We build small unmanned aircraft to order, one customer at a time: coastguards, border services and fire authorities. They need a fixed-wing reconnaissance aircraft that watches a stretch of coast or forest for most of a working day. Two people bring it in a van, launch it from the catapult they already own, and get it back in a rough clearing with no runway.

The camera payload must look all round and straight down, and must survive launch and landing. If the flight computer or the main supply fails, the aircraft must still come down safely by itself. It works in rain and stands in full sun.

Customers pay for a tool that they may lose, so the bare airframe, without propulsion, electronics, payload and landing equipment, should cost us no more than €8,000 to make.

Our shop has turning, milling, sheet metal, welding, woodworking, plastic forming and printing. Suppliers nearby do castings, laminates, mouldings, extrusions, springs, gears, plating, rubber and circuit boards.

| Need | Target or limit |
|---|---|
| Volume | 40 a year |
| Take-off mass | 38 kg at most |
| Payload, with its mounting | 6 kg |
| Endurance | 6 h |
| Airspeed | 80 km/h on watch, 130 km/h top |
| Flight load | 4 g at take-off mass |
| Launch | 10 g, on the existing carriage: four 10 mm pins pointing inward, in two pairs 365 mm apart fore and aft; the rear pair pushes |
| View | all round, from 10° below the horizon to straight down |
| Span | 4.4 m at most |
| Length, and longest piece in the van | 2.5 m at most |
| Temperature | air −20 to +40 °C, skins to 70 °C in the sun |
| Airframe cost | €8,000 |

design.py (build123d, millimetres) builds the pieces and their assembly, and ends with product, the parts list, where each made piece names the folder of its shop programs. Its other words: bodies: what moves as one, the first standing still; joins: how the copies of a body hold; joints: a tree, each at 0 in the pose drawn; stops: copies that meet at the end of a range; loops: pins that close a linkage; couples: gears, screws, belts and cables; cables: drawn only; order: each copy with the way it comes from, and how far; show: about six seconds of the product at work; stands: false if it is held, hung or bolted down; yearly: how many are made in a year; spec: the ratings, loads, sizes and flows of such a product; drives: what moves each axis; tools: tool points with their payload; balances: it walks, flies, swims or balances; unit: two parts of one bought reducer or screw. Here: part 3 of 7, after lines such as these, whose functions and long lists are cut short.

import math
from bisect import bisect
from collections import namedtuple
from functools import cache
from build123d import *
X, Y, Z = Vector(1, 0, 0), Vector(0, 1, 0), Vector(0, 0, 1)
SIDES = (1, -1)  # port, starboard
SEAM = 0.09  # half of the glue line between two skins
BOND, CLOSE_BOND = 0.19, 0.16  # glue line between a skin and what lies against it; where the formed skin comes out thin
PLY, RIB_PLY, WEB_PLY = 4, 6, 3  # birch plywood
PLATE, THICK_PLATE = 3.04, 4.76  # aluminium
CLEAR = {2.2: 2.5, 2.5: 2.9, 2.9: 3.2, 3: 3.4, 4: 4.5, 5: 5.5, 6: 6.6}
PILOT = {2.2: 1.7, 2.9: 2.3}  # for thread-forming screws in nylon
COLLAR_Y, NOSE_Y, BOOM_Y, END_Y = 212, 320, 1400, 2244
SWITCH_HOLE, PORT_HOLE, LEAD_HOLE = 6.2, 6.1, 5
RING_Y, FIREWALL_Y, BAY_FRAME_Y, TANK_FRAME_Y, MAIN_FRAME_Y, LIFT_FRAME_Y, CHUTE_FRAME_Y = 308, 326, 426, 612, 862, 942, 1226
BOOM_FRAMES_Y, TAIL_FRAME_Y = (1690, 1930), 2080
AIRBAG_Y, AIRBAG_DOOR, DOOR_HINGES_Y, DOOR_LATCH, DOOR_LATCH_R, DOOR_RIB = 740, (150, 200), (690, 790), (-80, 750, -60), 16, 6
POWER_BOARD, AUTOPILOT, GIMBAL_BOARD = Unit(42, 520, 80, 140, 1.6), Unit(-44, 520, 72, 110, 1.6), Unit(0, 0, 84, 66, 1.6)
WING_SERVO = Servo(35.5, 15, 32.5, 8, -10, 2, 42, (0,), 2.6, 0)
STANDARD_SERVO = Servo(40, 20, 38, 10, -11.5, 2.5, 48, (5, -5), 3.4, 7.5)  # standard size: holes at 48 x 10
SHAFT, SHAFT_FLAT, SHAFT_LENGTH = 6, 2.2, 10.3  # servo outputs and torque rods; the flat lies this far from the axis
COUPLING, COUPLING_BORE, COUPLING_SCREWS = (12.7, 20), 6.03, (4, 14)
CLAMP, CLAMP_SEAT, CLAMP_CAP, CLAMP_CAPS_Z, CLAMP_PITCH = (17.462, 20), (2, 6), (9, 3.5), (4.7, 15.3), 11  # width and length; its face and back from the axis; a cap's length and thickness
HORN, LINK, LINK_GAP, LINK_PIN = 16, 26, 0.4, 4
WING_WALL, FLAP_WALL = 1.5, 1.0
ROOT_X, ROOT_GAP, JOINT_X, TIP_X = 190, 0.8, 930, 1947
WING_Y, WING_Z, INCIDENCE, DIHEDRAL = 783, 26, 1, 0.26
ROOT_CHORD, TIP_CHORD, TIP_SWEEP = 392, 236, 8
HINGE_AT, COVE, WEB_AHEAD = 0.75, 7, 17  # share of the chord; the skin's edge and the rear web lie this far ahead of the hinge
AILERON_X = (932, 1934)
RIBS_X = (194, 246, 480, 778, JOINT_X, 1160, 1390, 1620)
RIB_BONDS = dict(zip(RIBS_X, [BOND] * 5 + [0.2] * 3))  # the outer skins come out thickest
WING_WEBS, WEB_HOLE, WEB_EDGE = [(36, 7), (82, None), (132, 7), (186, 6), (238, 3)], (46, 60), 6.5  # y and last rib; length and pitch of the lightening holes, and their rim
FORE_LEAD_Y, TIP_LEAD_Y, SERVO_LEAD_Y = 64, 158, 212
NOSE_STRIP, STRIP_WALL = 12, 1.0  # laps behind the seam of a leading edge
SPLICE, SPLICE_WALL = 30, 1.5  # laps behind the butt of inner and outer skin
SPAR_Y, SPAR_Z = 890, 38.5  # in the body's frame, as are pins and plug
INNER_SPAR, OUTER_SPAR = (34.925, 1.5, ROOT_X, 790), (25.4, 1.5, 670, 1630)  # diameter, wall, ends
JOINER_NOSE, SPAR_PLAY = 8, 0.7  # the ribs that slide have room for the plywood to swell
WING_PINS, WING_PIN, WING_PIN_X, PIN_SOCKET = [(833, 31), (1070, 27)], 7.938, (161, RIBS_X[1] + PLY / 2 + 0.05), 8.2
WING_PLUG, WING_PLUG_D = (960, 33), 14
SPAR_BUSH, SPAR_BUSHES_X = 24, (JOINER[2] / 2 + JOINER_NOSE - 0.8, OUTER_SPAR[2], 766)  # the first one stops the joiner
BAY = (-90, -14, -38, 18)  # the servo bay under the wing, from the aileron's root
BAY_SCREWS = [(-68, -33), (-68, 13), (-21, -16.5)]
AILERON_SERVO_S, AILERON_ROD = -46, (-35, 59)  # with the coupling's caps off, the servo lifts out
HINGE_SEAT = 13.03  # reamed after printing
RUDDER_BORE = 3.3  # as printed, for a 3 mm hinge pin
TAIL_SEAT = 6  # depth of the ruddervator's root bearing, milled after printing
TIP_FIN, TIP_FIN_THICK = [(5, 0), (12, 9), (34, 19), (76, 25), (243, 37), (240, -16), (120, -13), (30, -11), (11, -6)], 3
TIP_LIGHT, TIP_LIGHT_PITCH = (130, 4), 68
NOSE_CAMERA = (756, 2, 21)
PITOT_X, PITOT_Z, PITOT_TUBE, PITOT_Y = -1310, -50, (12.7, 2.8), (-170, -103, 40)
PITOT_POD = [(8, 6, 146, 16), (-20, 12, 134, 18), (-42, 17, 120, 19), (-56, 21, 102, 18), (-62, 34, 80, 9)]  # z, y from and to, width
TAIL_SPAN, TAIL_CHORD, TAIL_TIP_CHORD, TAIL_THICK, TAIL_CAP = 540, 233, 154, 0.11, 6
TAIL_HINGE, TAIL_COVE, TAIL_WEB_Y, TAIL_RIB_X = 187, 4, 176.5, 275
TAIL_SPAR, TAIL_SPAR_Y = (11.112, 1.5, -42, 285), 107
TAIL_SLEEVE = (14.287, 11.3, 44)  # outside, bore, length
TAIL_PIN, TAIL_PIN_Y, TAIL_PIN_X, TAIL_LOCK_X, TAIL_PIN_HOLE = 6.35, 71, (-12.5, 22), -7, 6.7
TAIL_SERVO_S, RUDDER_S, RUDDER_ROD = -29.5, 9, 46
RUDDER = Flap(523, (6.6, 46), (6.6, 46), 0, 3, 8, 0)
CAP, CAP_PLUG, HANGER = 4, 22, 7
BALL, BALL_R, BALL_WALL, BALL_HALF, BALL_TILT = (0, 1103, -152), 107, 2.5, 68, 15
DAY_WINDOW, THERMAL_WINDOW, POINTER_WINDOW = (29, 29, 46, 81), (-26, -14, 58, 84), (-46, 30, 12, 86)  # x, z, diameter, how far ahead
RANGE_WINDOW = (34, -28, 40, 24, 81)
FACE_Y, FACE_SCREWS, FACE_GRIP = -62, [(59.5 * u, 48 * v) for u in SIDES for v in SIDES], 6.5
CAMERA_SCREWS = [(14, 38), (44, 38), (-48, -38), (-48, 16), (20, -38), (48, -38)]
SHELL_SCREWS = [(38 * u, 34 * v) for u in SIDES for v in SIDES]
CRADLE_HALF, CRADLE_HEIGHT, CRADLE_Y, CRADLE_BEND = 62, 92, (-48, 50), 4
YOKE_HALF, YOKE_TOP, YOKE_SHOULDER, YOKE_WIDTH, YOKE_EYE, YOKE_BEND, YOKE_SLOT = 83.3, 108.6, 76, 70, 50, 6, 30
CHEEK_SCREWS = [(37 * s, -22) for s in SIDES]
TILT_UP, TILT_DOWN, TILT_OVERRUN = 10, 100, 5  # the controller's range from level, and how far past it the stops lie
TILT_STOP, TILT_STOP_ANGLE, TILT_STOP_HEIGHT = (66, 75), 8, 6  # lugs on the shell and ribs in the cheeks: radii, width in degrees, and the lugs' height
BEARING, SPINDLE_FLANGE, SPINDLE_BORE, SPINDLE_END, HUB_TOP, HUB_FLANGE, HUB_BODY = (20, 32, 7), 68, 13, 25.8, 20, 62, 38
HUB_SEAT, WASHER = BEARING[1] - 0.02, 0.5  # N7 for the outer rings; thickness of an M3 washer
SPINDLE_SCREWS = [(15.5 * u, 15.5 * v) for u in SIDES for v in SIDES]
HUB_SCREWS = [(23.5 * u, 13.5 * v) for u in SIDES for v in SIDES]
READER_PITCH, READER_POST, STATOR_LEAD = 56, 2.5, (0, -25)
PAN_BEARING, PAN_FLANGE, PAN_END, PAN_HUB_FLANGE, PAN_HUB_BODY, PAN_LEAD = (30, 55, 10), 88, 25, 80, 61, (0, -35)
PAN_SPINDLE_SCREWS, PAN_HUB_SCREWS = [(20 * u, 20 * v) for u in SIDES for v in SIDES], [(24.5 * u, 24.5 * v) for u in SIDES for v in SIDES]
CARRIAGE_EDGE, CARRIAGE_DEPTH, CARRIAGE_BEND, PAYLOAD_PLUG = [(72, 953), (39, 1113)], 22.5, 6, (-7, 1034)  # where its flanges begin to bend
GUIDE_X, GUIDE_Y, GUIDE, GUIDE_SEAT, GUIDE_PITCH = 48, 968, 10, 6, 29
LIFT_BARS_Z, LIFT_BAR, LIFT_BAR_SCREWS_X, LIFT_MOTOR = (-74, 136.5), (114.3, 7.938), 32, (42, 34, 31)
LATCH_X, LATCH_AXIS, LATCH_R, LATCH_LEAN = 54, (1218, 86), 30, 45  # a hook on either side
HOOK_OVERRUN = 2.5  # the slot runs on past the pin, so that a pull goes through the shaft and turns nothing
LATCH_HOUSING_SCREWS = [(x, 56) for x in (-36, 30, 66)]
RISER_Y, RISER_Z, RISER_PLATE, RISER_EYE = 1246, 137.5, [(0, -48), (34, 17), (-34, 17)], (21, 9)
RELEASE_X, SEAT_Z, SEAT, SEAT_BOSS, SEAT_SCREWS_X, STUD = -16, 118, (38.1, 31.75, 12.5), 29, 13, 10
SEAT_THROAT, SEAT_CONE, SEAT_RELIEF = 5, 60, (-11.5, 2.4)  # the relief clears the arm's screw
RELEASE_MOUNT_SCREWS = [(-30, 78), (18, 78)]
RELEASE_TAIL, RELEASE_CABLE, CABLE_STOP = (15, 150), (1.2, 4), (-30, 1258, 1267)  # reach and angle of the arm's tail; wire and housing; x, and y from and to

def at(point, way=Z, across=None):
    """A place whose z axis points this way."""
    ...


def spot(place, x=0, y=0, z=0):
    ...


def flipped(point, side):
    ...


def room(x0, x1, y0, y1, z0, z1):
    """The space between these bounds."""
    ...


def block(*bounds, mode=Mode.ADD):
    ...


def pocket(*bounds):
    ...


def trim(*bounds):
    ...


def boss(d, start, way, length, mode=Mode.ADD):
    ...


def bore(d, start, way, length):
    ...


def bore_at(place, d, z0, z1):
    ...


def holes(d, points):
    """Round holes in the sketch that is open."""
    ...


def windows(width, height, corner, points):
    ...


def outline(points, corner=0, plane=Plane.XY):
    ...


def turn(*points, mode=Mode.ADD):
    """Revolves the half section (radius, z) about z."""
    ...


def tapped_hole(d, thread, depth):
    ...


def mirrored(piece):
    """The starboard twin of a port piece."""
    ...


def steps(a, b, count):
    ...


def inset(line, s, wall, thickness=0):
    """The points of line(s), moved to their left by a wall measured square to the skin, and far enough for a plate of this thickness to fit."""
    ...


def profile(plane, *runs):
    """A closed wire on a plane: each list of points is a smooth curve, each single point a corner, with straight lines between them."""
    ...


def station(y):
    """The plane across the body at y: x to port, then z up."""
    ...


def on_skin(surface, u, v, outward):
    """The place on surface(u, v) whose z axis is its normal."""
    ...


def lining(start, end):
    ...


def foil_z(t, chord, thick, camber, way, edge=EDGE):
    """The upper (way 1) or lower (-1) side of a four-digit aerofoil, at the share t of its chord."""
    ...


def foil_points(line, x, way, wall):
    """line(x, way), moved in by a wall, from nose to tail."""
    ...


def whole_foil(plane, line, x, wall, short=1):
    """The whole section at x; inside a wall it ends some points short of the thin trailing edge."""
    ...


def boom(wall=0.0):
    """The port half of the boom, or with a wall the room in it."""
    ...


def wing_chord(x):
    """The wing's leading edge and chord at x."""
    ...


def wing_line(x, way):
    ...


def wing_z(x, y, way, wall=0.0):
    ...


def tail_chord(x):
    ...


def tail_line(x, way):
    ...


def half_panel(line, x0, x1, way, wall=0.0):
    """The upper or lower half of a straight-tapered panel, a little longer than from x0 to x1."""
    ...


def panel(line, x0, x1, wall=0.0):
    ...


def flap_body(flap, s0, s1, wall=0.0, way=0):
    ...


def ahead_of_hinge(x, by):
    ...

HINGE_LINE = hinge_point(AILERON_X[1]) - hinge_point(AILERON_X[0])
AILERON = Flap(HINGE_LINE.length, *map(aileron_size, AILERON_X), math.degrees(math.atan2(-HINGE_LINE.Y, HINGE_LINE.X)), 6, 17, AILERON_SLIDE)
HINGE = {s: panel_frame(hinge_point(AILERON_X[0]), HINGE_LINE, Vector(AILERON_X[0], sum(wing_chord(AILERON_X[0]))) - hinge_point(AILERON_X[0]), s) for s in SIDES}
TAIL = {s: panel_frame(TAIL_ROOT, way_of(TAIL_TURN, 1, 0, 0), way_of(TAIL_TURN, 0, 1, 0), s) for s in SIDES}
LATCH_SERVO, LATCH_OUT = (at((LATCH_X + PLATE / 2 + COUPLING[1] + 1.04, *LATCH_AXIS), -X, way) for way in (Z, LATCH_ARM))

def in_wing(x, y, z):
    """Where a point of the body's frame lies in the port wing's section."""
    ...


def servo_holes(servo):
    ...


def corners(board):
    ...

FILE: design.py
# ---------------------------------------------------------------- hatch latch and canopy release

def shaft_section(play=0.0):
    """A servo output or torque rod, with its flat toward -x."""
    with BuildSketch() as s:
        Circle(SHAFT / 2 + play)
        windows(4, 8, 0, [(-SHAFT_FLAT - play - 2, 0)])
    return s.sketch


def make_hook(reach, pin, rim, overrun=0.2):
    """A servo arm along x whose curved slot, open toward -y, holds a pin at this reach."""
    polar = lambda r, a: (r * math.cos(math.radians(a)), r * math.sin(math.radians(a)))
    with BuildPart() as p:
        with BuildSketch() as s:
            Polygon((0, 6), (0, -6), (2 * reach + 6, -6), (2 * reach + 6, 16), align=None)
            Circle(reach + pin / 2 + rim, mode=Mode.INTERSECT)
            fillet(s.vertices().filter_by(lambda v: v.X > reach / 2), 1.5)
            Circle(7)
            SlotArc(Edge.make_three_point_arc(polar(reach, -40), polar(reach, -20), polar(reach, math.degrees(overrun / reach))), pin + 0.4, mode=Mode.SUBTRACT)
            windows(pin + 0.4, 30, 0, [(reach, -15)])  # lead-in
            add(shaft_section(0.06), mode=Mode.SUBTRACT)
        extrude(amount=PLATE)
    return p.part


def make_latch_housing():
    """Screwed to the front of the chute frame, with both bearings of the latch rod and the servo."""
    servo, (y, z), face = WING_SERVO, LATCH_AXIS, LATCH_SERVO.position.X
    inner, foot = LATCH_X - PLATE / 2 - 0.25, LATCH_HOUSING_SCREWS[0][1] - 7
    with BuildPart() as p:
        block(-inner, face + 8, CHUTE_FRAME_Y - 5, CHUTE_FRAME_Y, foot, foot + 14)
        for s in SIDES:
            block(s * (inner - 9), s * inner, y - 7, CHUTE_FRAME_Y, foot, z + 7)
        block(face, face + 8, y - 12, CHUTE_FRAME_Y, foot, z + 17)
        pocket(face, face + 8, y - servo.width / 2 - 0.3, CHUTE_FRAME_Y, z + servo.shaft - servo.length - 0.3, z + servo.shaft + 0.3)
        bore(SHAFT + 0.25, (-LATCH_X, y, z), X, 2 * LATCH_X)
        for u, _ in servo_holes(servo):
            bore(PILOT[2.2], (face, y, z + u), X, 8)
        for x, height in LATCH_HOUSING_SCREWS:
            bore(CLEAR[3], (x, CHUTE_FRAME_Y, height), -Y, 5)
    return p.part


LATCH_HOOK, DOOR_HOOK, RELEASE_ARM = (LATCH_R, 4, 4, HOOK_OVERRUN), (DOOR_LATCH_R, 4, 4, HOOK_OVERRUN), (-RELEASE_X, 6, 5)
RELEASE_SERVO_Z = SEAT_Z - 0.16 - PLATE - STANDARD_SERVO.collar
RELEASE_WIRE_Z = RELEASE_SERVO_Z + STANDARD_SERVO.collar - RELEASE_CABLE[0]
RELEASE_EYE = spot(Rot(0, 0, RELEASE_TAIL[1]), RELEASE_TAIL[0])


def make_release_arm():
    """Its tail draws the release cable 15 mm, with up to 130 N, as its hook lets the stud go."""
    with BuildPart() as p:
        add(make_hook(*RELEASE_ARM))
        with BuildSketch():
            SlotCenterPoint(RELEASE_EYE * 0.75, RELEASE_EYE, 7)
            holes(RELEASE_CABLE[0] + 0.4, [RELEASE_EYE])
        extrude(amount=PLATE)
    return p.part


def make_release_mount():
    """With servo and arm it drops down the container's notch, and comes out through the chute frame and the hump's opening."""
    servo, front, (stop_x, *stop_y), (wire, housing) = STANDARD_SERVO, CHUTE_FRAME_Y + PLATE, CABLE_STOP, RELEASE_CABLE
    middle, top = RELEASE_X - servo.shaft + servo.length / 2, RELEASE_SERVO_Z + servo.lug_z
    with BuildPart() as p:
        block(middle - 28.5, middle + 28.5, front, RISER_Y + 14, top - 25, top)
        pocket(middle - servo.length / 2 - 0.3, middle + servo.length / 2 + 0.3, RISER_Y - servo.width / 2 - 0.3, RISER_Y + servo.width / 2 + 0.3, 0, top)
        block(stop_x - 4, stop_x + 4, *stop_y, top - 25, RELEASE_WIRE_Z + 4)  # the stop for the cable's housing
        bore(housing + 0.3, (stop_x, stop_y[1], RELEASE_WIRE_Z), -Y, 5)
        bore(wire + 1.3, (stop_x, stop_y[1], RELEASE_WIRE_Z), -Y, stop_y[1] - stop_y[0])
        for u, v in servo_holes(servo):
            bore(PILOT[2.9], (RELEASE_X - u, RISER_Y + v, top), -Z, 10)
        for x, z in RELEASE_MOUNT_SCREWS:
            bore(PILOT[2.9], (x, front, z), Y, 10)
    return p.part


SEAT_TAP, STUD_TAP, ROD_TAP, BAR_TAP = (11, 14), (10, 13), (7.5, 9.5), (9, 12)  # depth of the thread and of the drill
CONE_TOP = STUD / 2 + (RISER_Z - SEAT_Z - SEAT_THROAT) * math.tan(math.radians(SEAT_CONE / 2))


def make_release_seat():
    """The release arm bears on its underside, so that the bridle's pull goes into the frame and not into the servo. A pull from any side lifts the freed stud out of the cone."""
    width, depth, height = SEAT
    front = CHUTE_FRAME_Y + PLATE - RISER_Y
    with BuildPart() as p:
        block(-width / 2, width / 2, front, front + depth, 0, height)
        boss(SEAT_BOSS, (0, 0, height), Z, RISER_Z - SEAT_Z - height)
        turn((0, 0), (STUD / 2 + 0.1, 0), (STUD / 2 + 0.1, SEAT_THROAT), (CONE_TOP + 0.1, RISER_Z - SEAT_Z), (0, RISER_Z - SEAT_Z), mode=Mode.SUBTRACT)
        pocket(-width, SEAT_RELIEF[0], -depth, depth, 0, SEAT_RELIEF[1])
        for s in SIDES:
            add(at((s * SEAT_SCREWS_X, front, height / 2), Y) * tapped_hole(5, *SEAT_TAP), mode=Mode.SUBTRACT)
    return p.part


STUD_PROFILE = [(0, -6.6), (2.6, -6.6), (STUD / 2 - 0.2, -4.4), (STUD / 2 - 0.2, -3.4), (3, -3.4), (3, 0), (STUD / 2 - 0.2, 0), (STUD / 2 - 0.2, SEAT_THROAT - 0.35), (CONE_TOP, RISER_Z - SEAT_Z),
                (0, RISER_Z - SEAT_Z)]  # the button head passes the throat at any tilt


def make_riser_stud():
    top = RISER_Z - SEAT_Z
    with BuildPart() as p:
        turn(*STUD_PROFILE)
        add(at((0, 0, top), -Z) * tapped_hole(5, *STUD_TAP), mode=Mode.SUBTRACT)
    return p.part


def make_riser_plate():
    """Carries the bridle's rear leg."""
    with BuildPart() as p:
        with BuildSketch():
            add(outline(RISER_PLATE, 6))
            holes(CLEAR[5], [(0, 0)])
            holes(6, [(s * RISER_EYE[0], RISER_EYE[1]) for s in SIDES])
        extrude(amount=THICK_PLATE)
    return p.part


# ---------------------------------------------------------------- wing

def in_plan(s, y):
    """A point given from the aileron's root, as it lies in the wing's plan."""
    p = spot(HINGE[1], s, y)
    return p.X, p.Y


def bay_outline(gap=0.0):
    s0, s1, y0, y1 = BAY
    return outline([in_plan(s, y) for s, y in ((s0 + gap, y0 + gap), (s1 - gap, y0 + gap), (s1 - gap, y1 - gap), (s0 + gap, y1 - gap))], 5 - gap)


def bay_screws():
    return [on_skin(lambda x, y: Vector(x, y, wing_z(x, y, -1)), *in_plan(*p), -Z) for p in BAY_SCREWS]


def behind(by):
    """All that lies aft of a line this far ahead of the aileron's hinge."""
    ends = (JOINT_X - 30, TIP_X + 30)
    corners = [(x, ahead_of_hinge(x, by), -40) for x in ends] + [(x, ROOT_CHORD, -40) for x in ends[::-1]]
    return Solid.extrude(Face(Wire.make_polygon(corners)), 100 * Z)


def lead_hole(x, y, way):
    return at((x, y, wing_z(x, y, way)), way * Z)


CAMERA_LEAD, PITOT_LEAD = lead_hole(NOSE_CAMERA[0], 42, 1), lead_hole(-PITOT_X, 70, -1)


def make_skin(line, x0, x1, way, wall):
    with BuildPart() as p:
        add(half_panel(line, x0, x1, way))
        add(half_panel(line, x0, x1, way, wall), mode=Mode.SUBTRACT)
        trim(x0, x1, -50, 500, way * SEAM, way * 100)
    return p.part


def make_inner_skin(way, side):
    with BuildPart() as p:
        add(make_skin(wing_line, ROOT_X + ROOT_GAP, JOINT_X - SEAM, way, WING_WALL))
        if way < 0:
            extrude(bay_outline(), 30, both=True, mode=Mode.SUBTRACT)
        elif side > 0:
            bore_at(CAMERA_LEAD, LEAD_HOLE, -5, 3)
    return p.part if side > 0 else mirrored(p.part)


def make_outer_skin(way, side):
    with BuildPart() as p:
        add(make_skin(wing_line, JOINT_X + SEAM, TIP_X - 0.1, way, WING_WALL))
        add(behind(COVE), mode=Mode.SUBTRACT)
        if way < 0 and side < 0:
            bore_at(PITOT_LEAD, LEAD_HOLE, -5, 3)
    return p.part if side > 0 else mirrored(p.part)


SPLICE_X, SPLICE_OUTSIDE = (JOINT_X - SPLICE / 2, JOINT_X + SPLICE / 2), WING_WALL + BOND
SPLICE_END, SPLICE_INSIDE = ahead_of_hinge(SPLICE_X[1], WEB_AHEAD + WEB_PLY) - BOND, SPLICE_OUTSIDE + SPLICE_WALL + 0.12


def make_splice(way, side):
    """Inner and outer skin each lap 15 mm onto it, from the nose strip to the rear web; it is of their own sheet, and moves with them."""
    with BuildPart() as p:
        add(half_panel(wing_line, *SPLICE_X, way, SPLICE_OUTSIDE))
        add(half_panel(wing_line, *SPLICE_X, way, SPLICE_OUTSIDE + SPLICE_WALL), mode=Mode.SUBTRACT)
        trim(*SPLICE_X, wing_chord(JOINT_X)[0] + NOSE_STRIP + 0.5, SPLICE_END, 0, way * 50)
    return p.part if side > 0 else mirrored(p.part)


def rib_thickness(x):
    return RIB_PLY if x in (RIBS_X[0], JOINT_X) else PLY


def web_end(last):
    """A web ends just past its last rib, or on the tip rib."""
    return RIBS_X[last] + 8 if last else AILERON_X[1] + 1.4


def inside_z(x, y, way, wall=WING_WALL + BOND):
    """How far a web at y reaches toward the upper or lower skin."""
    return way * min(way * wing_z(x, y + s * WEB_PLY / 2, way, wall) for s in SIDES)


def lap_z(x, y):
    return (inside_z(x, y, 1) + inside_z(x, y, -1)) / 2

def make_rib(x):
    """Only the two root ribs are bonded to the spar; the others slide on it as the skins warm and cool."""
    thickness, (nose, chord) = rib_thickness(x), wing_chord(x)
    spar = INNER_SPAR if x < INNER_SPAR[3] else OUTER_SPAR
    end = ahead_of_hinge(x + thickness / 2, WEB_AHEAD + WEB_PLY) if x >= JOINT_X else nose + 0.78 * chord
    webs = [y for y, last in WING_WEBS if RIBS_X[1] < x < web_end(last)]
    with BuildPart() as p:
        with BuildSketch():
            add(Face(whole_foil(Plane.XY, wing_line, x + thickness / 2, *((SPLICE_INSIDE, 4) if x == JOINT_X else (WING_WALL + RIB_BONDS[x],)))))
            windows(2 * (NOSE_STRIP + 0.5), 100, 0, [(nose, 0)])
            holes(spar[0] + (0.15 if x < WING_PIN_X[1] else SPAR_PLAY), [in_wing(x, SPAR_Y, SPAR_Z)])
            if x >= JOINT_X:
                windows(200, 100, 0, [(end + 100, 0)])
            if x < WING_PIN_X[1]:
                holes(WING_PIN + 0.3, [in_wing(x, *pin) for pin in WING_PINS])
                holes(WING_PLUG_D + 0.1, [in_wing(x, *WING_PLUG)])
                holes(8, [(FORE_LEAD_Y, lap_z(x, FORE_LEAD_Y))])
                slots = [(196, 230)]
            else:
                windows(WEB_PLY + 0.16, 60, 0, [(y, lap_z(x, y) + 30) for y in webs])  # half laps
                slots = [(a + 7, b - 7) for a, b in zip(webs, [*webs[1:], end]) if b - a > 40 and not a < SPAR_Y - WING_Y < b]
            for y0, y1 in slots:  # lightening holes, which the leads run through
                top, bottom = min(wing_z(x, y, 1) for y in (y0 + 5, y1 - 5)), max(wing_z(x, y, -1) for y in (y0 + 5, y1 - 5))
                with Locations(((y0 + y1) / 2, (top + bottom) / 2)):
                    RectangleRounded(y1 - y0, round(top - bottom - 14), 5, mode=Mode.SUBTRACT)
        extrude(amount=thickness / 2, both=True)
    return p.part


def wing_web_at(side, y):
    return at((0, y, 0), -side * Y, side * X)


def make_wing_web(y, last):
    """Holds both skins between the ribs: panels some 50 mm wide stay flat to 4.5 g."""
    start, end = RIBS_X[1] + PLY / 2 + BOND, web_end(last)
    ribs, (length, pitch) = [x for x in RIBS_X[2:] if x < end], WEB_HOLE
    with BuildPart() as p:
        with BuildSketch():
            add(outline([(x, inside_z(x, y, way)) for way in (-1, 1) for x in steps(start, end, 9)[::-way]]))
            for x in ribs:
                windows(rib_thickness(x) + 0.3, 60, 0, [(x, lap_z(x, y) + 0.1 - 30)])
            if end > JOINT_X:  # room for the splices
                windows(SPLICE + 0.6, 20, 0, [(JOINT_X, inside_z(SPLICE_X[1], y, way, SPLICE_INSIDE + 0.3) + way * 10) for way in SIDES])
            for a, b in zip([start, *ribs], [*ribs, end]):
                count = int((b - a - 10) / pitch)
                for x in ((a + b) / 2 + pitch * (k - (count - 1) / 2) for k in range(count)):
                    with Locations((x, lap_z(x, y))):
                        SlotOverall(length, round(inside_z(x, y, 1) - inside_z(x, y, -1) - 2 * WEB_EDGE), mode=Mode.SUBTRACT)
        extrude(amount=WEB_PLY / 2, both=True)
    return p.part


def nose_body(line, x0, x1, wall):
    """The front of the room in a panel."""
    def section(x):
        upper, lower = (foil_points(line, x, way, 0)[:10] for way in SIDES)
        points = inset(lambda _: upper[::-1] + lower[1:], x, wall)
        return profile(Plane.YZ.offset(x), [point for k, point in enumerate(points) if wall < 2 or abs(k - 9) != 1])
    return Solid.make_loft([section(x) for x in (x0 - 20 - wall, x1 + 20 + wall)], True)


def make_nose_strip(line, x0, x1, wall):
    """Both skins are bonded onto it, so that their edges meet true and the seam is a lap."""
    with BuildPart() as p:
        add(nose_body(line, x0, x1, wall + BOND))
        add(nose_body(line, x0, x1, wall + BOND + STRIP_WALL), mode=Mode.SUBTRACT)
        trim(x0, x1, -10, line(x0, 1)[0][0] + NOSE_STRIP, -30, 30)
    return p.part


WING_STRIPS = [(ROOT_X + ROOT_GAP, JOINT_X + 20), (JOINT_X + 21, AILERON_X[1] + 1)]
TAIL_STRIP = (25.5, TAIL_SPAN - TAIL_CAP - 6)


def rear_web_at(side):
    span = flipped(Vector(HINGE_LINE.X, HINGE_LINE.Y), side)
    return at((side * JOINT_X, ahead_of_hinge(JOINT_X, WEB_AHEAD + WEB_PLY / 2), 0), span.cross(Z), span)


def make_rear_web():
    run = 1 / math.cos(math.radians(AILERON.skew))
    edge = lambda way: [((x - JOINT_X) * run, wing_z(x, ahead_of_hinge(x, WEB_AHEAD), way, WING_WALL + BOND)) for x in steps(JOINT_X - 2, AILERON_X[1] + 1, 5)]
    with BuildPart() as p:
        extrude(outline(edge(-1) + edge(1)[::-1]), WEB_PLY / 2, both=True)
    return p.part


SPAR_BUSH_SIZES = (INNER_SPAR[0] - 2 * INNER_SPAR[1] - 0.12, OUTER_SPAR[0] + 0.1)


def make_spar_bush():
    outside, inside = (d / 2 for d in SPAR_BUSH_SIZES)
    with BuildPart() as p:
        turn((inside, 0), (outside, 0), (outside, SPAR_BUSH - 0.6), (outside - 0.6, SPAR_BUSH), (inside + 0.6, SPAR_BUSH), (inside, SPAR_BUSH - 0.6))
    return p.part


def aileron_servo_at():
    """The servo lies on the hinge line; from the aileron's root."""
    return at((AILERON_SERVO_S, 0, 0), X, Y)


@cache
def make_servo_bay():
    """Carries the inner bearing and the aileron servo, which drops in from below, its lugs in slots, and is clamped by the cover."""
    servo, lug = WING_SERVO, AILERON_SERVO_S + WING_SERVO.lug_z
    s0, s1, y0, y1 = BAY
    middle, half = servo.shaft - servo.length / 2, servo.width / 2
    with BuildPart() as blank:
        block(s0 - 6, 10, y0 - 6, y1 + 8, -20, 20)
        block(-12, 10, 0, 90, -20, 20)
        pocket(s0 + 2, AILERON_SERVO_S + 0.5, servo.shaft - servo.length - 0.15, servo.shaft + 0.15, -20, half)
        pocket(lug - 0.15, lug + servo.lug + 0.15, middle - servo.pitch / 2 - 3.3, middle + servo.pitch / 2 + 3.3, -20, half)
        pocket(AILERON_SERVO_S + 0.5, -12, -11, 11, -20, 20)
        bore(HINGE_SEAT, (-13, 0, 0), X, 25)
        bore(8, (s0 - 6, -18, 0), X, 20)  # lead
    with BuildPart() as p:
        add(HINGE[1] * blank.part)
        add(panel(wing_line, JOINT_X - 110, JOINT_X - RIB_PLY / 2 - 0.1, WING_WALL + BOND), mode=Mode.INTERSECT)
        for way in SIDES:  # room for the splices
            edge = [(y, wing_z(JOINT_X, y, way, SPLICE_INSIDE + 0.2)) for y in (SPLICE_END - 35, SPLICE_END + 0.3)]
            extrude(outline(edge + [(y, way * 50) for y, _ in edge[::-1]], plane=Plane.YZ.offset(SPLICE_X[0] - 0.3)), SPLICE, dir=X, mode=Mode.SUBTRACT)
        for place in bay_screws():
            bore_at(place, PILOT[2.2], -11, 0)
    return p.part


@cache
def make_bay_cover():
    servo = WING_SERVO
    with BuildPart() as p:
        add(HINGE[1] * room(AILERON_SERVO_S - servo.height + 3, AILERON_SERVO_S - 1, servo.shaft - servo.length + 1, servo.shaft - 1, -20, -servo.width / 2))  # bears on the servo
        add(panel(wing_line, JOINT_X - 110, JOINT_X, WING_WALL / 2), mode=Mode.INTERSECT)
        add(make_skin(wing_line, JOINT_X - 110, JOINT_X, -1, WING_WALL))
        extrude(bay_outline(0.3), 30, both=True, mode=Mode.INTERSECT)
        for place in bay_screws():
            bore_at(place, CLEAR[2.2], -3, 1)
    return p.part


def tip_screws():
    return [(TIP_LIGHT[0] + s * TIP_LIGHT_PITCH / 2, TIP_LIGHT[1]) for s in SIDES]


@cache
def make_tip_rib():
    """Closes the wing, and carries the aileron's outer bearing and the tip fin."""
    start = AILERON_X[1] + 1.5
    with BuildPart() as p:
        add(panel(wing_line, start, TIP_X))
        add(behind(COVE - 0.3), mode=Mode.INTERSECT)
        add(panel(wing_line, start, TIP_X, WING_WALL + BOND).cut(behind(COVE - 1.5)))
        bore(HINGE_SEAT, spot(HINGE[1], AILERON.length), HINGE_LINE, 20)
        for y, z in tip_screws():
            bore(PILOT[2.9], (TIP_X, y, z), -X, 12)
        bore(7, (TIP_X, TIP_LIGHT[0] + 12, TIP_LIGHT[1] + 2), -X, 12)
    return p.part


def make_tip_fin():
    with BuildPart() as p:
        with BuildSketch():
            add(outline(TIP_FIN, 3))
            holes(CLEAR[2.9], tip_screws())
            holes(7, [(TIP_LIGHT[0] + 12, TIP_LIGHT[1] + 2)])
        extrude(amount=TIP_FIN_THICK / 2, both=True)
    return p.part


def make_camera_pod():
    x, y, z = NOSE_CAMERA
    with BuildPart() as p:
        for aft, rise, r in ((0, 0, 10), (22, 0.5, 10), (45, 1.5, 9), (68, 2, 5)):
            with BuildSketch(station(y + aft)):
                with Locations((x, z + rise)):
                    Circle(r)
        loft()
        add(half_panel(wing_line, x - 10, x + 10, 1, -BOND), mode=Mode.SUBTRACT)
        bore(15.1, (x, y, z + 1), Y, 12)
        bore(7, (x, y, z + 4), Y, 44)
    return p.part


def make_pitot_pod():
    with BuildPart() as p:
        for z, y0, y1, width in PITOT_POD:
            with BuildSketch(Plane.XY.offset(z)):
                with Locations((-PITOT_X, (y0 + y1) / 2)):
                    Ellipse(width / 2, (y1 - y0) / 2)
        loft()
        add(half_panel(wing_line, -PITOT_X - 10, -PITOT_X + 10, -1, -BOND), mode=Mode.SUBTRACT)
        pocket(-PITOT_X - 20, -PITOT_X + 20, 0, 200, -4, 20)
        boss(PITOT_TUBE[0] + 3, (-PITOT_X, 14, PITOT_Z), Y, 26)
        bore(PITOT_TUBE[0] + 0.1, (-PITOT_X, 0, PITOT_Z), Y, PITOT_Y[2])
        pocket(-PITOT_X - 4.5, -PITOT_X + 4.5, PITOT_Y[2], 84, PITOT_Z - 3.5, 0)  # room for the pressure sensor
    return mirrored(p.part)


# ---------------------------------------------------------------- control surfaces

def flap_ends(flap):
    """Where the skins begin and end; the caps fill the rest."""
    return CAP, flap.length - CAP - round(flap.tip[1] * math.tan(math.radians(flap.skew)))


def hanger_notch(flap, corner):
    with BuildSketch() as s:
        with Locations((flap.length / 2, flap.eye / 2 + 1)):
            RectangleRounded(HANGER + 1 + 2 * flap.slide, 30, corner, align=(Align.CENTER, Align.MAX))
    return s.sketch


def make_flap_skin(flap, way):
    s0, s1 = flap_ends(flap)
    with BuildPart() as p:
        add(flap_body(flap, s0 - 20, s1 + 20, 0, way))
        add(flap_body(flap, s0 - 21, s1 + 21, FLAP_WALL, way), mode=Mode.SUBTRACT)
        trim(s0, s1, -20, 100, way * SEAM, way * 20)
        extrude(hanger_notch(flap, 3.3), 20, both=True, mode=Mode.SUBTRACT)
    return p.part


def flap_strip_ends(flap):
    """Either side of the hinge rib."""
    s0, s1 = flap_ends(flap)
    return (s0 + CAP_PLUG + 0.5, flap.length / 2 - 12.5), (flap.length / 2 + 12.5, s1 - CAP_PLUG - 0.5)


def make_flap_strip(flap, s0, s1):
    """Laps behind the seam of the round nose."""
    with BuildPart() as p:
        add(flap_body(flap, s0 - 1, s1 + 1, FLAP_WALL + CLOSE_BOND))
        add(flap_body(flap, s0 - 2, s1 + 2, FLAP_WALL + CLOSE_BOND + STRIP_WALL), mode=Mode.SUBTRACT)
        trim(s0, s1, -20, -flap.tip[0] / 3, -20, 20)
    return p.part


def chordwise(flap, s, way):
    """All that lies beyond the end of a control surface, which is cut along the airflow."""
    return Pos(s, 0, 0) * Rot(0, 0, flap.skew) * room(0, way * 30, -30, 120, -20, 20)


def make_root_cap(flap, flat):
    """Takes the torque rod, whose flat faces this way."""
    s0, _ = flap_ends(flap)
    with BuildPart() as p:
        add(flap_body(flap, -10, s0 - 0.1))
        add(flap_body(flap, s0 - 1, s0 + CAP_PLUG, FLAP_WALL + BOND))
        add(chordwise(flap, 0, -1), mode=Mode.SUBTRACT)
        bore(SHAFT + 0.1, (-10, 0, 0), X, 22)
        extrude(at((12, 0, 0), X, -flat) * shaft_section(0.05), 12.2, dir=X, mode=Mode.SUBTRACT)
    return p.part


def tip_pin_s(flap):
    """Where the outer hinge pin begins; it still fills its bearing in the cold."""
    return flap.length - 16 + 2 * flap.slide


def make_tip_cap(flap):
    _, s1 = flap_ends(flap)
    with BuildPart() as p:
        add(flap_body(flap, s1 + 0.1, flap.length + 5))
        add(flap_body(flap, s1 - CAP_PLUG, s1 + 1, FLAP_WALL + BOND))
        add(chordwise(flap, flap.length - flap.slide, 1), mode=Mode.SUBTRACT)
        bore(flap.pin + 0.06, (tip_pin_s(flap), 0, 0), X, 30)
    return p.part


def make_hinge_rib(flap):
    with BuildPart() as p:
        add(flap_body(flap, flap.length / 2 - 12, flap.length / 2 + 12, FLAP_WALL + BOND))
        extrude(hanger_notch(flap, 0.3), 20, both=True, mode=Mode.SUBTRACT)
        bore(flap.pin + 0.06, (flap.length / 2 - 12, 0, 0), X, 24)
    return p.part


def make_hanger(flap, reach, seat, foot):
    """The middle hinge: an eye on a foot that is bonded to the rear web, whose face lies at the plane reach."""
    with BuildPart() as p:
        boss(flap.eye, (-HANGER / 2, 0, 0), X, HANGER)
        block(-HANGER / 2, HANGER / 2, -30, 0, -flap.eye * 0.45, flap.eye * 0.45)
        add(reach * room(-flap.eye, flap.eye, 0, foot, -flap.eye * 0.45, flap.eye * 0.45))
        add(reach * room(-30, 30, -30, 0, -20, 20), mode=Mode.SUBTRACT)
        bore(seat, (-HANGER / 2, 0, 0), X, HANGER)
    return p.part


def make_aileron_hanger(side):
    middle = HINGE[side] * Pos(AILERON.length / 2, 0, 0)
    return make_hanger(AILERON, middle.inverse() * Pos(middle.position) * Rot(0, 0, -side * AILERON.skew) * Pos(0, BOND - WEB_AHEAD, 0), HINGE_SEAT, 3.5)


def make_rudder_hanger():
    return make_hanger(RUDDER, Pos(Y=TAIL_WEB_Y + WEB_PLY / 2 + BOND - TAIL_HINGE), RUDDER_BORE, 1.8)


def rod_profile(length):
    r = SHAFT / 2 - 0.015
    return [(0, 0), (r - 0.3, 0), (r, 0.3), (r, length - 0.3), (r - 0.3, length), (0, length)]


def make_torque_rod(length, inner_flat, outer_flat=12):
    with BuildPart() as p:
        turn(*rod_profile(length))
        pocket(-SHAFT, -SHAFT_FLAT, -SHAFT, SHAFT, 0, inner_flat)
        pocket(-SHAFT, -SHAFT_FLAT, -SHAFT, SHAFT, length - outer_flat, length)
        if inner_flat < PLATE:  # for the horn's screw
            add(tapped_hole(3, *ROD_TAP), mode=Mode.SUBTRACT)
    return p.part


AILERON_ROD_SIZES, RUDDER_ROD_SIZES, LATCH_ROD_SIZES = (AILERON_ROD[1], 12), (RUDDER_ROD + 2, PLATE - 0.2), (2 * LATCH_X + 13, PLATE - 0.2, 13.3)


def make_coupling():
    (d, length), r = COUPLING, COUPLING_BORE / 2
    with BuildPart() as p:
        turn((r, 0), (d / 2, 0), (d / 2, length - 0.5), (d / 2 - 0.5, length), (r + 0.4, length), (r, length - 0.4))
        for z in COUPLING_SCREWS:
            bore(3, (0, 0, z), -X, d)
    return p.part


def clamp_screws():
    return [(s * CLAMP_PITCH / 2, z) for z in CLAMP_CAPS_Z for s in SIDES]


def make_aileron_coupling():
    """Both shafts lie in its bore, and their flats stand 0.2 proud of its face."""
    (width, length), (face, back) = CLAMP, CLAMP_SEAT
    with BuildPart() as p:
        block(-face, back, -width / 2, width / 2, 0, length)
        bore(COUPLING_BORE, (0, 0, 0), Z, length)
        for y, z in clamp_screws():
            bore(3, (back, y, z), -X, face + back)
    return p.part


def make_coupling_cap():
    length, thickness = CLAMP_CAP
    with BuildPart() as p:
        block(-SHAFT_FLAT - thickness, -SHAFT_FLAT, -CLAMP[0] / 2, CLAMP[0] / 2, -length / 2, length / 2)
        for s in SIDES:
            bore(3.2, (0, s * CLAMP_PITCH / 2, 0), -X, SHAFT + thickness)
    return p.part


def make_horn():
    """On the tail servo and on the ruddervator's rod alike."""
    with BuildPart() as p:
        with BuildSketch():
            with BuildLine():
                CenterArc((0, 0), 6.5, 0, 360)
                CenterArc((HORN, 0), 4.5, 0, 360)
            make_hull()
            add(shaft_section(0.06), mode=Mode.SUBTRACT)
            holes(3, [(HORN, 0)])
        extrude(amount=PLATE)
    return p.part


def make_link():
    with BuildPart() as p:
        with BuildSketch():
            with Locations((LINK / 2, 0)):
                SlotCenterToCenter(LINK, 10)
            holes(LINK_PIN + 0.03, [(0, 0), (LINK, 0)])
        extrude(amount=PLATE)
    return p.part


# ---------------------------------------------------------------- tail

def make_tail_skin(way):
    with BuildPart() as p:
        add(make_skin(tail_line, 0.3, TAIL_SPAN - TAIL_CAP - 0.1, way, FLAP_WALL))
        trim(0, TAIL_SPAN, -10, TAIL_HINGE - TAIL_COVE, -20, 20)
    return p.part


def make_tail_root_rib():
    cove = TAIL_HINGE - TAIL_COVE + 0.3
    with BuildPart() as p:
        boss(17, (0.3, TAIL_HINGE, 0), X, RUDDER_S - 1.8)
        trim(0, 20, cove, 300, -20, 20)
        add(panel(tail_line, 0.3, RUDDER_S - 1.5, FLAP_WALL + BOND).intersect(room(0, 20, 100, cove + 1, -20, 20)))
        add(panel(tail_line, 0.3, 22, FLAP_WALL + BOND).intersect(room(0, 30, -10, TAIL_WEB_Y - WEB_PLY / 2 - BOND, -20, 20)))
        for y0, y1 in ((22, 60), (120, 166)):
            pocket(3, 22, y0, y1, -5, 5)
        bore(HINGE_SEAT, (0, TAIL_HINGE, 0), X, TAIL_SEAT)
        bore(10.6, (0, TAIL_HINGE, 0), X, 12)
        bore(TAIL_SPAR[0] + 0.1, (0, TAIL_SPAR_Y, 0), X, 30)
        bore(TAIL_PIN + 0.1, (0, TAIL_PIN_Y, 0), X, 30)
    return p.part


def make_tail_tip():
    start = TAIL_SPAN - TAIL_CAP
    with BuildPart() as p:
        add(panel(tail_line, start, TAIL_SPAN))
        add(panel(tail_line, start - 10, start + 1, FLAP_WALL + BOND).intersect(room(0, 600, 0, TAIL_WEB_Y - WEB_PLY / 2 - BOND, -20, 20)))
        bore(RUDDER_BORE, (start, TAIL_HINGE, 0), X, TAIL_CAP - 1.2)
    return p.part


def make_tail_rib():
    with BuildPart() as p:
        with BuildSketch():
            add(Face(whole_foil(Plane.XY, tail_line, TAIL_RIB_X + PLY / 2, FLAP_WALL + BOND)))
            windows(100, 40, 0, [(TAIL_WEB_Y - WEB_PLY / 2 - BOND + 50, 0), (tail_chord(TAIL_RIB_X)[0] + NOSE_STRIP + 1 - 50, 0)])
            holes(TAIL_SPAR[0] + 0.15, [(TAIL_SPAR_Y, 0)])
            windows(30, 8, 3.9, [(80, 0), (142, 0)])
        extrude(amount=PLY / 2, both=True)
    return p.part


def make_tail_web():
    def half(x):
        nose, chord = tail_chord(x)
        return foil_z((TAIL_WEB_Y + WEB_PLY / 2 - nose) / chord, chord, TAIL_THICK, 0, 1) - FLAP_WALL - BOND
    stations = steps(RUDDER_S - 1.4, TAIL_SPAN - TAIL_CAP - 0.1, 5)
    with BuildPart() as p:
        extrude(outline([(x, -half(x)) for x in stations] + [(x, half(x)) for x in stations[::-1]]), WEB_PLY / 2, both=True)
    return p.part


def make_tail_sleeve():
    """One socket for the spar, bonded through tail root and tail block, which it lines up."""
    outside, inside, length = TAIL_SLEEVE
    with BuildPart() as p:
        turn((inside / 2 + 0.6, 0), (outside / 2, 0), (outside / 2, length), (inside / 2, length), (inside / 2, 0.6))
    return p.part


def tail_lock_at(side):
    return TAIL[side] * at((TAIL_LOCK_X, TAIL_PIN_Y, 0), side * Z)


@cache
def make_tail_root():
    """The fairing between boom and panel, with the socket and lock for the panel's pin."""
    sections = [Pos(x, y, z) * whole_foil(Plane.YZ, tail_line, 0, 0) for x, y, z in ((-36, -12, -6), (0, 0, 0))]
    with BuildPart() as blank:
        add(Solid.make_loft(sections, True))
        trim(-40, 0, -20, TAIL_WEB_Y, -30, 30)
        bore(TAIL_SLEEVE[0] + 0.3, (0, TAIL_SPAR_Y, 0), -X, 40)
        bore(TAIL_PIN_HOLE, (0, TAIL_PIN_Y, 0), -X, 40)  # the lock takes up the play
        for d, z in ((4.4, 0), (5, 5), (9, 11)):
            bore(d, (TAIL_LOCK_X, TAIL_PIN_Y, z), Z, 15)
    with BuildPart() as p:
        add(TAIL[1] * blank.part)
        add(boom(-BOND), mode=Mode.SUBTRACT)
    return p.part


def tail_servo_at(side):
    return TAIL[side] * at((TAIL_SERVO_S, TAIL_HINGE, -side * LINK), X, Y)


@cache
def make_tail_block():
    """Lies inside the boom against the tail frame, and carries the spar's socket and the servo, whose screws are reached through the deck cover."""
    servo, lug = STANDARD_SERVO, TAIL_SERVO_S + STANDARD_SERVO.lug_z + STANDARD_SERVO.lug
    front, rear = TAIL_HINGE + servo.shaft - servo.length - 0.3, TAIL_HINGE + servo.shaft + 0.3
    with BuildPart() as blank:
        block(TAIL_SPAR[2] - 4, 0, TAIL_SPAR_Y - 20, TAIL_SPAR_Y + 12, -14, 14)
        block(-30, 0, TAIL_SPAR_Y, front, -LINK, -6)
        block(lug, 0, front - 9, rear + 9, -LINK - 13, -LINK + 14)
        pocket(lug, 0, front, rear, -LINK - servo.width / 2 - 0.3, -LINK + servo.width / 2 + 0.3)
        bore(TAIL_SLEEVE[0] + 0.3, (0, TAIL_SPAR_Y, 0), -X, 60)
        for u, v in servo_holes(servo):
            bore(PILOT[2.9], (lug, TAIL_HINGE + u, -LINK + v), X, 9)
    with BuildPart() as p:
        block(66, 130, TAIL_FRAME_Y, TAIL_FRAME_Y + PLY + 4, 20, 140)
        add(TAIL[1] * blank.part)
        add(lining(TAIL_FRAME_Y + PLY + BOND, END_Y), mode=Mode.INTERSECT)
    return p.part


# ---------------------------------------------------------------- camera ball and its lift

def round_windows():
    return DAY_WINDOW, THERMAL_WINDOW, POINTER_WINDOW


def range_window(grow=0.0):
    x, z, width, height, ahead = RANGE_WINDOW
    with BuildSketch() as s:
        with Locations((x, z)):
            RectangleRounded(width + 2 * grow, height + 2 * grow, 8 + grow)
    return station(-ahead) * s.sketch


def sphere(r):
    return Solid.make_sphere(r, Plane.YZ)


def ball_wall(y0, y1):
    with BuildPart() as p:
        add(sphere(BALL_R))
        trim(-BALL_HALF, BALL_HALF, y0, y1, -200, 200)
        add(sphere(BALL_R - BALL_WALL).intersect(room(-CRADLE_HALF, CRADLE_HALF, -200, 200, -200, 200)), mode=Mode.SUBTRACT)
        for s in SIDES:
            bore(2 * 76, (s * (CRADLE_HALF + 3), 0, 0), s * X, 10)
    return p.part


def tilt_stop(angle, x0, x1):
    """A block with radial flanks, turned by this angle about the tilt axis from straight below it."""
    (inner, outer), slope = TILT_STOP, math.tan(math.radians(TILT_STOP_ANGLE / 2))
    corners = [(-outer * slope, -outer), (outer * slope, -outer), (inner * slope, -inner), (-inner * slope, -inner)]
    return Rot(angle, 0, 0) * extrude(outline(corners, plane=Plane.YZ.offset(x0)), x1 - x0, dir=X, mode=Mode.PRIVATE)


def make_ball_shell(way):
    """The front (way -1) or rear (1) half of the shell."""
    with BuildPart() as p:
        add(ball_wall(way * 0.1, 200 if way > 0 else FACE_Y))
        bore(SPINDLE_FLANGE + 0.3, (-100, 0, 0), X, 200)
        for y, z in SHELL_SCREWS:
            bore(CLEAR[3], (-100, y, z), X, 200)
        if way > 0:  # a lip laps under the seam
            r = BALL_R - BALL_WALL - BOND
            with BuildPart(mode=Mode.PRIVATE) as lip:
                revolve(outline([(r - 1.4, -4), (r - 0.1, -4), (r, 0.5), (r + 1, 0.5), (r + 1, 4), (r - 1.4, 4)]), Axis.Y)
                trim(1 - CRADLE_HALF, CRADLE_HALF - 1, -10, 10, -200, 200)
            add(lip.part)
        else:
            for x, z in FACE_SCREWS:
                boss(8, (x, FACE_Y, z), Y, 11)
                bore(PILOT[2.2], (x, FACE_Y, z), Y, 9)
            for s in SIDES:  # the lugs lie straight below the axis at the middle of the range
                add(tilt_stop((TILT_UP - TILT_DOWN) / 2, s * CRADLE_HALF, s * (CRADLE_HALF + 3 + TILT_STOP_HEIGHT)))
    return p.part


def make_ball_face():
    with BuildPart() as p:
        add(ball_wall(FACE_Y - BOND, -200))
        with BuildPart(mode=Mode.PRIVATE) as hoods:
            for x, z, d, ahead in round_windows():
                boss(d + 4, (x, 2 - ahead, z), -Y, 30)
            extrude(Pos(Y=2) * range_window(2), 30, dir=-Y)
            for x, z in FACE_SCREWS:
                boss(8, (x, FACE_Y, z), -Y, 30)
            add(sphere(BALL_R - 1), mode=Mode.INTERSECT)
        add(hoods.part)
        for x, z, d, ahead in round_windows():
            bore(d + 0.2, (x, -ahead, z), -Y, 30)
            bore(d - 4, (x, 3 - ahead, z), -Y, 4)
        extrude(range_window(0.1), 30, dir=-Y, mode=Mode.SUBTRACT)
        extrude(range_window(-2), 3, dir=Y, mode=Mode.SUBTRACT)
        for x, z in FACE_SCREWS:
            bore(CLEAR[2.2], (x, FACE_Y, z), -Y, FACE_GRIP)
            bore(5, (x, FACE_Y - FACE_GRIP, z), -Y, 30)
    return p.part


def cheek_body(wall):
    outside, half = YOKE_HALF + THICK_PLATE + 6 - wall, YOKE_WIDTH / 2 + 3 - wall
    slope = YOKE_HALF + YOKE_SHOULDER + (THICK_PLATE + 6 - wall) * 2 ** 0.5
    with BuildPart() as p:
        extrude(outline([(60, 0), (outside, 0), (outside, slope - outside), (60, slope - 60)], plane=Plane.XZ), half, both=True)
        add(sphere(BALL_R - wall))
    return p.part


def make_cheek():
    """Covers one arm of the yoke, and completes the ball. Its two ribs stop the shell's lug, so that a hand can't wind up the leads in the spindles."""
    face = YOKE_HALF + THICK_PLATE
    with BuildPart() as p:
        add(cheek_body(0))
        add(cheek_body(2), mode=Mode.SUBTRACT)
        trim(BALL_HALF + 1, 200, -200, 200, -200, 200)
        with BuildPart(mode=Mode.PRIVATE) as posts:
            for y, z in CHEEK_SCREWS:
                boss(10, (face, y, z), X, 20)
            for s in SIDES:
                add(tilt_stop(s * ((TILT_UP + TILT_DOWN) / 2 + TILT_OVERRUN + TILT_STOP_ANGLE), CRADLE_HALF + 4, BALL_R))
            add(sphere(BALL_R - 1), mode=Mode.INTERSECT)
        add(posts.part)
        for y, z in CHEEK_SCREWS:
            bore(CLEAR[3], (face, y, z), X, 20)
            bore(6.2, (face + 4, y, z), X, 20)
    return p.part


def bent_strip(points, thickness, radius):
    """The section of a bent sheet whose inside runs through these corners, turning left."""
    with BuildSketch() as s:
        Polygon(*points, *inset(lambda _: points, 0, -thickness)[::-1], align=None)
        inner = [v for v in s.vertices() if any((Vector(v) - Vector(p)).length < 1e-6 for p in points[1:-1])]
        fillet(inner, radius)
        outer = [v for v in s.vertices() if any((Vector(v) - Vector(p)).length < 1e-6 for p in inset(lambda _: points, 0, -thickness)[1:-1])]
        fillet(outer, radius + thickness)
    return s.sketch


def yoke_corners():
    side = [(YOKE_HALF, -YOKE_EYE), (YOKE_HALF, YOKE_SHOULDER), (YOKE_HALF + YOKE_SHOULDER - YOKE_TOP, YOKE_TOP)]
    return side + [(-x, z) for x, z in side[::-1]]


def yoke_arm(length):
    """One arm as seen from the side, up to this height; the fork lets the ball in from below."""
    with BuildSketch() as s:
        Circle(YOKE_EYE)
        with Locations((0, length / 2)):
            Rectangle(YOKE_WIDTH, length)
        windows(YOKE_SLOT, 100, 14.9, [(0, YOKE_SLOT / 2 - 50)])
        windows(8, 24, 3.9, [(0, 46)])  # for the lead
    return s.sketch


def yoke_holes():
    """In each arm: y, z, diameter."""
    return [(*p, CLEAR[3]) for p in HUB_SCREWS] + [(*p, 3) for p in CHEEK_SCREWS] + [(s * READER_PITCH / 2, 0, 2.5) for s in SIDES]


def yoke_top_slot():
    """The lead from the slip ring leaves through it, to either arm."""
    with BuildSketch() as s:
        SlotOverall(60, 8)
        Circle(7)
    return s.sketch


def make_yoke():
    with BuildPart() as p:
        extrude(Plane.XZ * bent_strip(yoke_corners(), THICK_PLATE, YOKE_BEND), YOKE_EYE, both=True)
        extrude(Plane.YZ * yoke_arm(120), 100, both=True, mode=Mode.INTERSECT)
        for y, z, d in yoke_holes():
            bore(d, (-100, y, z), X, 200)
        extrude(Pos(Z=YOKE_TOP - 1) * yoke_top_slot(), 10, dir=Z, mode=Mode.SUBTRACT)
        for x, y in PAN_SPINDLE_SCREWS:  # countersunk from below, to clear the ball
            add(Pos(x, y, YOKE_TOP) * Solid.make_cone(CLEAR[4], CLEAR[4] / 2, CLEAR[4] / 2), mode=Mode.SUBTRACT)
            bore(CLEAR[4], (x, y, YOKE_TOP), Z, 10)
    return p.part


def cradle_corners():
    inside = CRADLE_HALF - PLATE
    return [(inside, CRADLE_Y[0]), (inside, CRADLE_Y[1]), (-inside, CRADLE_Y[1]), (-inside, CRADLE_Y[0])]


def cradle_side_holes():
    return [(0, 0, SPINDLE_BORE + 0.5)] + [(*p, CLEAR[3]) for p in SPINDLE_SCREWS] + [(*p, 3) for p in SHELL_SCREWS]


def cradle_web_holes():
    return [(*p, CLEAR[3]) for p in CAMERA_SCREWS] + [(*p, 3) for p in corners(GIMBAL_BOARD)]


def make_cradle():
    """Carries the cameras between the two tilt spindles."""
    with BuildPart() as p:
        extrude(bent_strip(cradle_corners(), PLATE, CRADLE_BEND), CRADLE_HEIGHT / 2, both=True)
        for y, z, d in cradle_side_holes():
            bore(d, (-100, y, z), X, 200)
        for x, z, d in cradle_web_holes():
            bore(d, (x, CRADLE_Y[1], z), Y, PLATE)
    return p.part


SEAT_DEPTH = HUB_TOP - 2 * BEARING[2]
SPINDLE_PROFILE = [(SPINDLE_BORE / 2, 0), (SPINDLE_FLANGE / 2, 0), (SPINDLE_FLANGE / 2, 3), (30.45, 3), (30.45, 4.5), (11.7, 4.5), (11.7, SEAT_DEPTH), (10, SEAT_DEPTH), (10, HUB_TOP - 0.6),
                   (9.2, HUB_TOP - 0.6), (9.2, HUB_TOP + 1), (10, HUB_TOP + 1), (10, SPINDLE_END - 0.7), (9.3, SPINDLE_END), (SPINDLE_BORE / 2, SPINDLE_END)]
PAN_SEAT = HUB_TOP - PAN_BEARING[2]
PAN_SPINDLE_PROFILE = [(SPINDLE_BORE / 2, 0), (PAN_FLANGE / 2, 0), (PAN_FLANGE / 2, 3), (40.45, 3), (40.45, 5.5), (18.5, 5.5), (18.5, PAN_SEAT), (15, PAN_SEAT), (15, HUB_TOP - 0.6),
                       (14.2, HUB_TOP - 0.6), (14.2, HUB_TOP + 1), (15, HUB_TOP + 1), (15, PAN_END - 0.7), (14.3, PAN_END), (SPINDLE_BORE / 2, PAN_END)]
PAN_HUB_PROFILE = [(23.5, 6.2), (PAN_HUB_BODY / 2 - 0.4, 6.2), (PAN_HUB_BODY / 2, 6.6), (PAN_HUB_BODY / 2, 15.5), (PAN_HUB_FLANGE / 2, 15.5), (PAN_HUB_FLANGE / 2, HUB_TOP), (27.9, HUB_TOP),
                   (27.5, HUB_TOP - 0.4), (27.5, PAN_SEAT), (23.5, PAN_SEAT)]

HUB_PROFILE = [(14.5, 4.9), (HUB_BODY / 2 - 0.4, 4.9), (HUB_BODY / 2, 5.3), (HUB_BODY / 2, 15.5), (HUB_FLANGE / 2, 15.5), (HUB_FLANGE / 2, HUB_TOP), (HUB_SEAT / 2 + 0.4, HUB_TOP),
               (HUB_SEAT / 2, HUB_TOP - 0.4), (HUB_SEAT / 2, SEAT_DEPTH), (14.5, SEAT_DEPTH)]


def make_spindle(section, screws, d):
    """Hollow for the leads; the motor's magnet ring sits on its flange, and a fine nut clamps the bearings' inner rings."""
    with BuildPart() as p:
        turn(*section)
        for x, y in screws:
            bore(d, (x, y, 0), Z, section[4][1])
    return p.part


def make_hub(section, screws, d, lead):
    """Holds the bearings, with the motor's stator round it."""
    with BuildPart() as p:
        turn(*section)
        for x, y in screws:
            bore(d, (x, y, 15.5), Z, 4.5)
        bore(5, (*lead, 15.5), Z, 4.5)
    return p.part


TILT_SPINDLE, PAN_SPINDLE = (SPINDLE_PROFILE, SPINDLE_SCREWS, 3), (PAN_SPINDLE_PROFILE, PAN_SPINDLE_SCREWS, 4)
TILT_HUB, PAN_HUB = (HUB_PROFILE, HUB_SCREWS, 3, STATOR_LEAD), (PAN_HUB_PROFILE, PAN_HUB_SCREWS, 4, PAN_LEAD)


def guide_screws():
    return [(s * GUIDE_X + u * GUIDE_PITCH / 2, GUIDE_Y) for s in SIDES for u in SIDES]


def carriage_holes():
    """x, y, diameter. The plate clamps the outer ring of the pan bearing."""
    pan = [(0, 0, PAN_BEARING[1] - 8), (*PAN_LEAD, 5), *((*p, CLEAR[4]) for p in PAN_HUB_SCREWS), *((s * READER_PITCH / 2, 0, 2.5) for s in SIDES)]
    return ([(x, BALL[1] + y, d) for x, y, d in pan] + [(s * GUIDE_X, GUIDE_Y, GUIDE + 2) for s in (-1, 0, 1)] + [(*p, 4) for p in guide_screws()]
            + [(0, GUIDE_Y + s * 10, 3) for s in SIDES] + [(s * 27, GUIDE_Y + 48, 26) for s in SIDES])


def carriage_plate():
    """The flat between the two bends."""
    x, y = CARRIAGE_EDGE[1]
    edge = [*CARRIAGE_EDGE, (x - 7, y + 22), (12, BALL[1] + PAN_HUB_FLANGE / 2 + 1)]
    with BuildSketch() as s:
        Polygon(*edge, *((-u, v) for u, v in edge[::-1]), align=None)
        for u, v, d in carriage_holes():
            holes(d, [(u, v)])
    return s.sketch


def carriage_bend(side):
    """Along a bend: x points outward, and the origin lies on the plate's underside."""
    start, end = (Vector(side * x, y) for x, y in CARRIAGE_EDGE[::-side])
    return Plane(origin=start, z_dir=end - start, x_dir=Z.cross(end - start))


def make_carriage():
    """A channel, since the ball hangs 135 mm behind the guides: 72 MPa with the 6 kg payload at 10 g."""
    r, t, length = CARRIAGE_BEND, THICK_PLATE, math.dist(*CARRIAGE_EDGE)
    with BuildSketch() as flange:
        with Locations((0, -r)):
            Circle(r + t)
            Circle(r, mode=Mode.SUBTRACT)
            Rectangle(2 * r, 2 * r, align=Align.MIN, mode=Mode.INTERSECT)
        with Locations((r, -r)):
            Rectangle(t, CARRIAGE_DEPTH - t - r, align=(Align.MIN, Align.MAX))
    with BuildPart() as p:
        extrude(carriage_plate(), t, dir=Z)
        for s in SIDES:
            extrude(carriage_bend(s) * flange.sketch, length, dir=carriage_bend(s).z_dir)
    return p.part


def lift_bar_front():
    return LIFT_FRAME_Y + PLATE - GUIDE_Y


def motor_screws():
    return [(u * LIFT_MOTOR[2] / 2, v * LIFT_MOTOR[2] / 2) for u in SIDES for v in SIDES]


LIFT_BAR_WIDTH = {-1: 44.45, 1: 31.75}
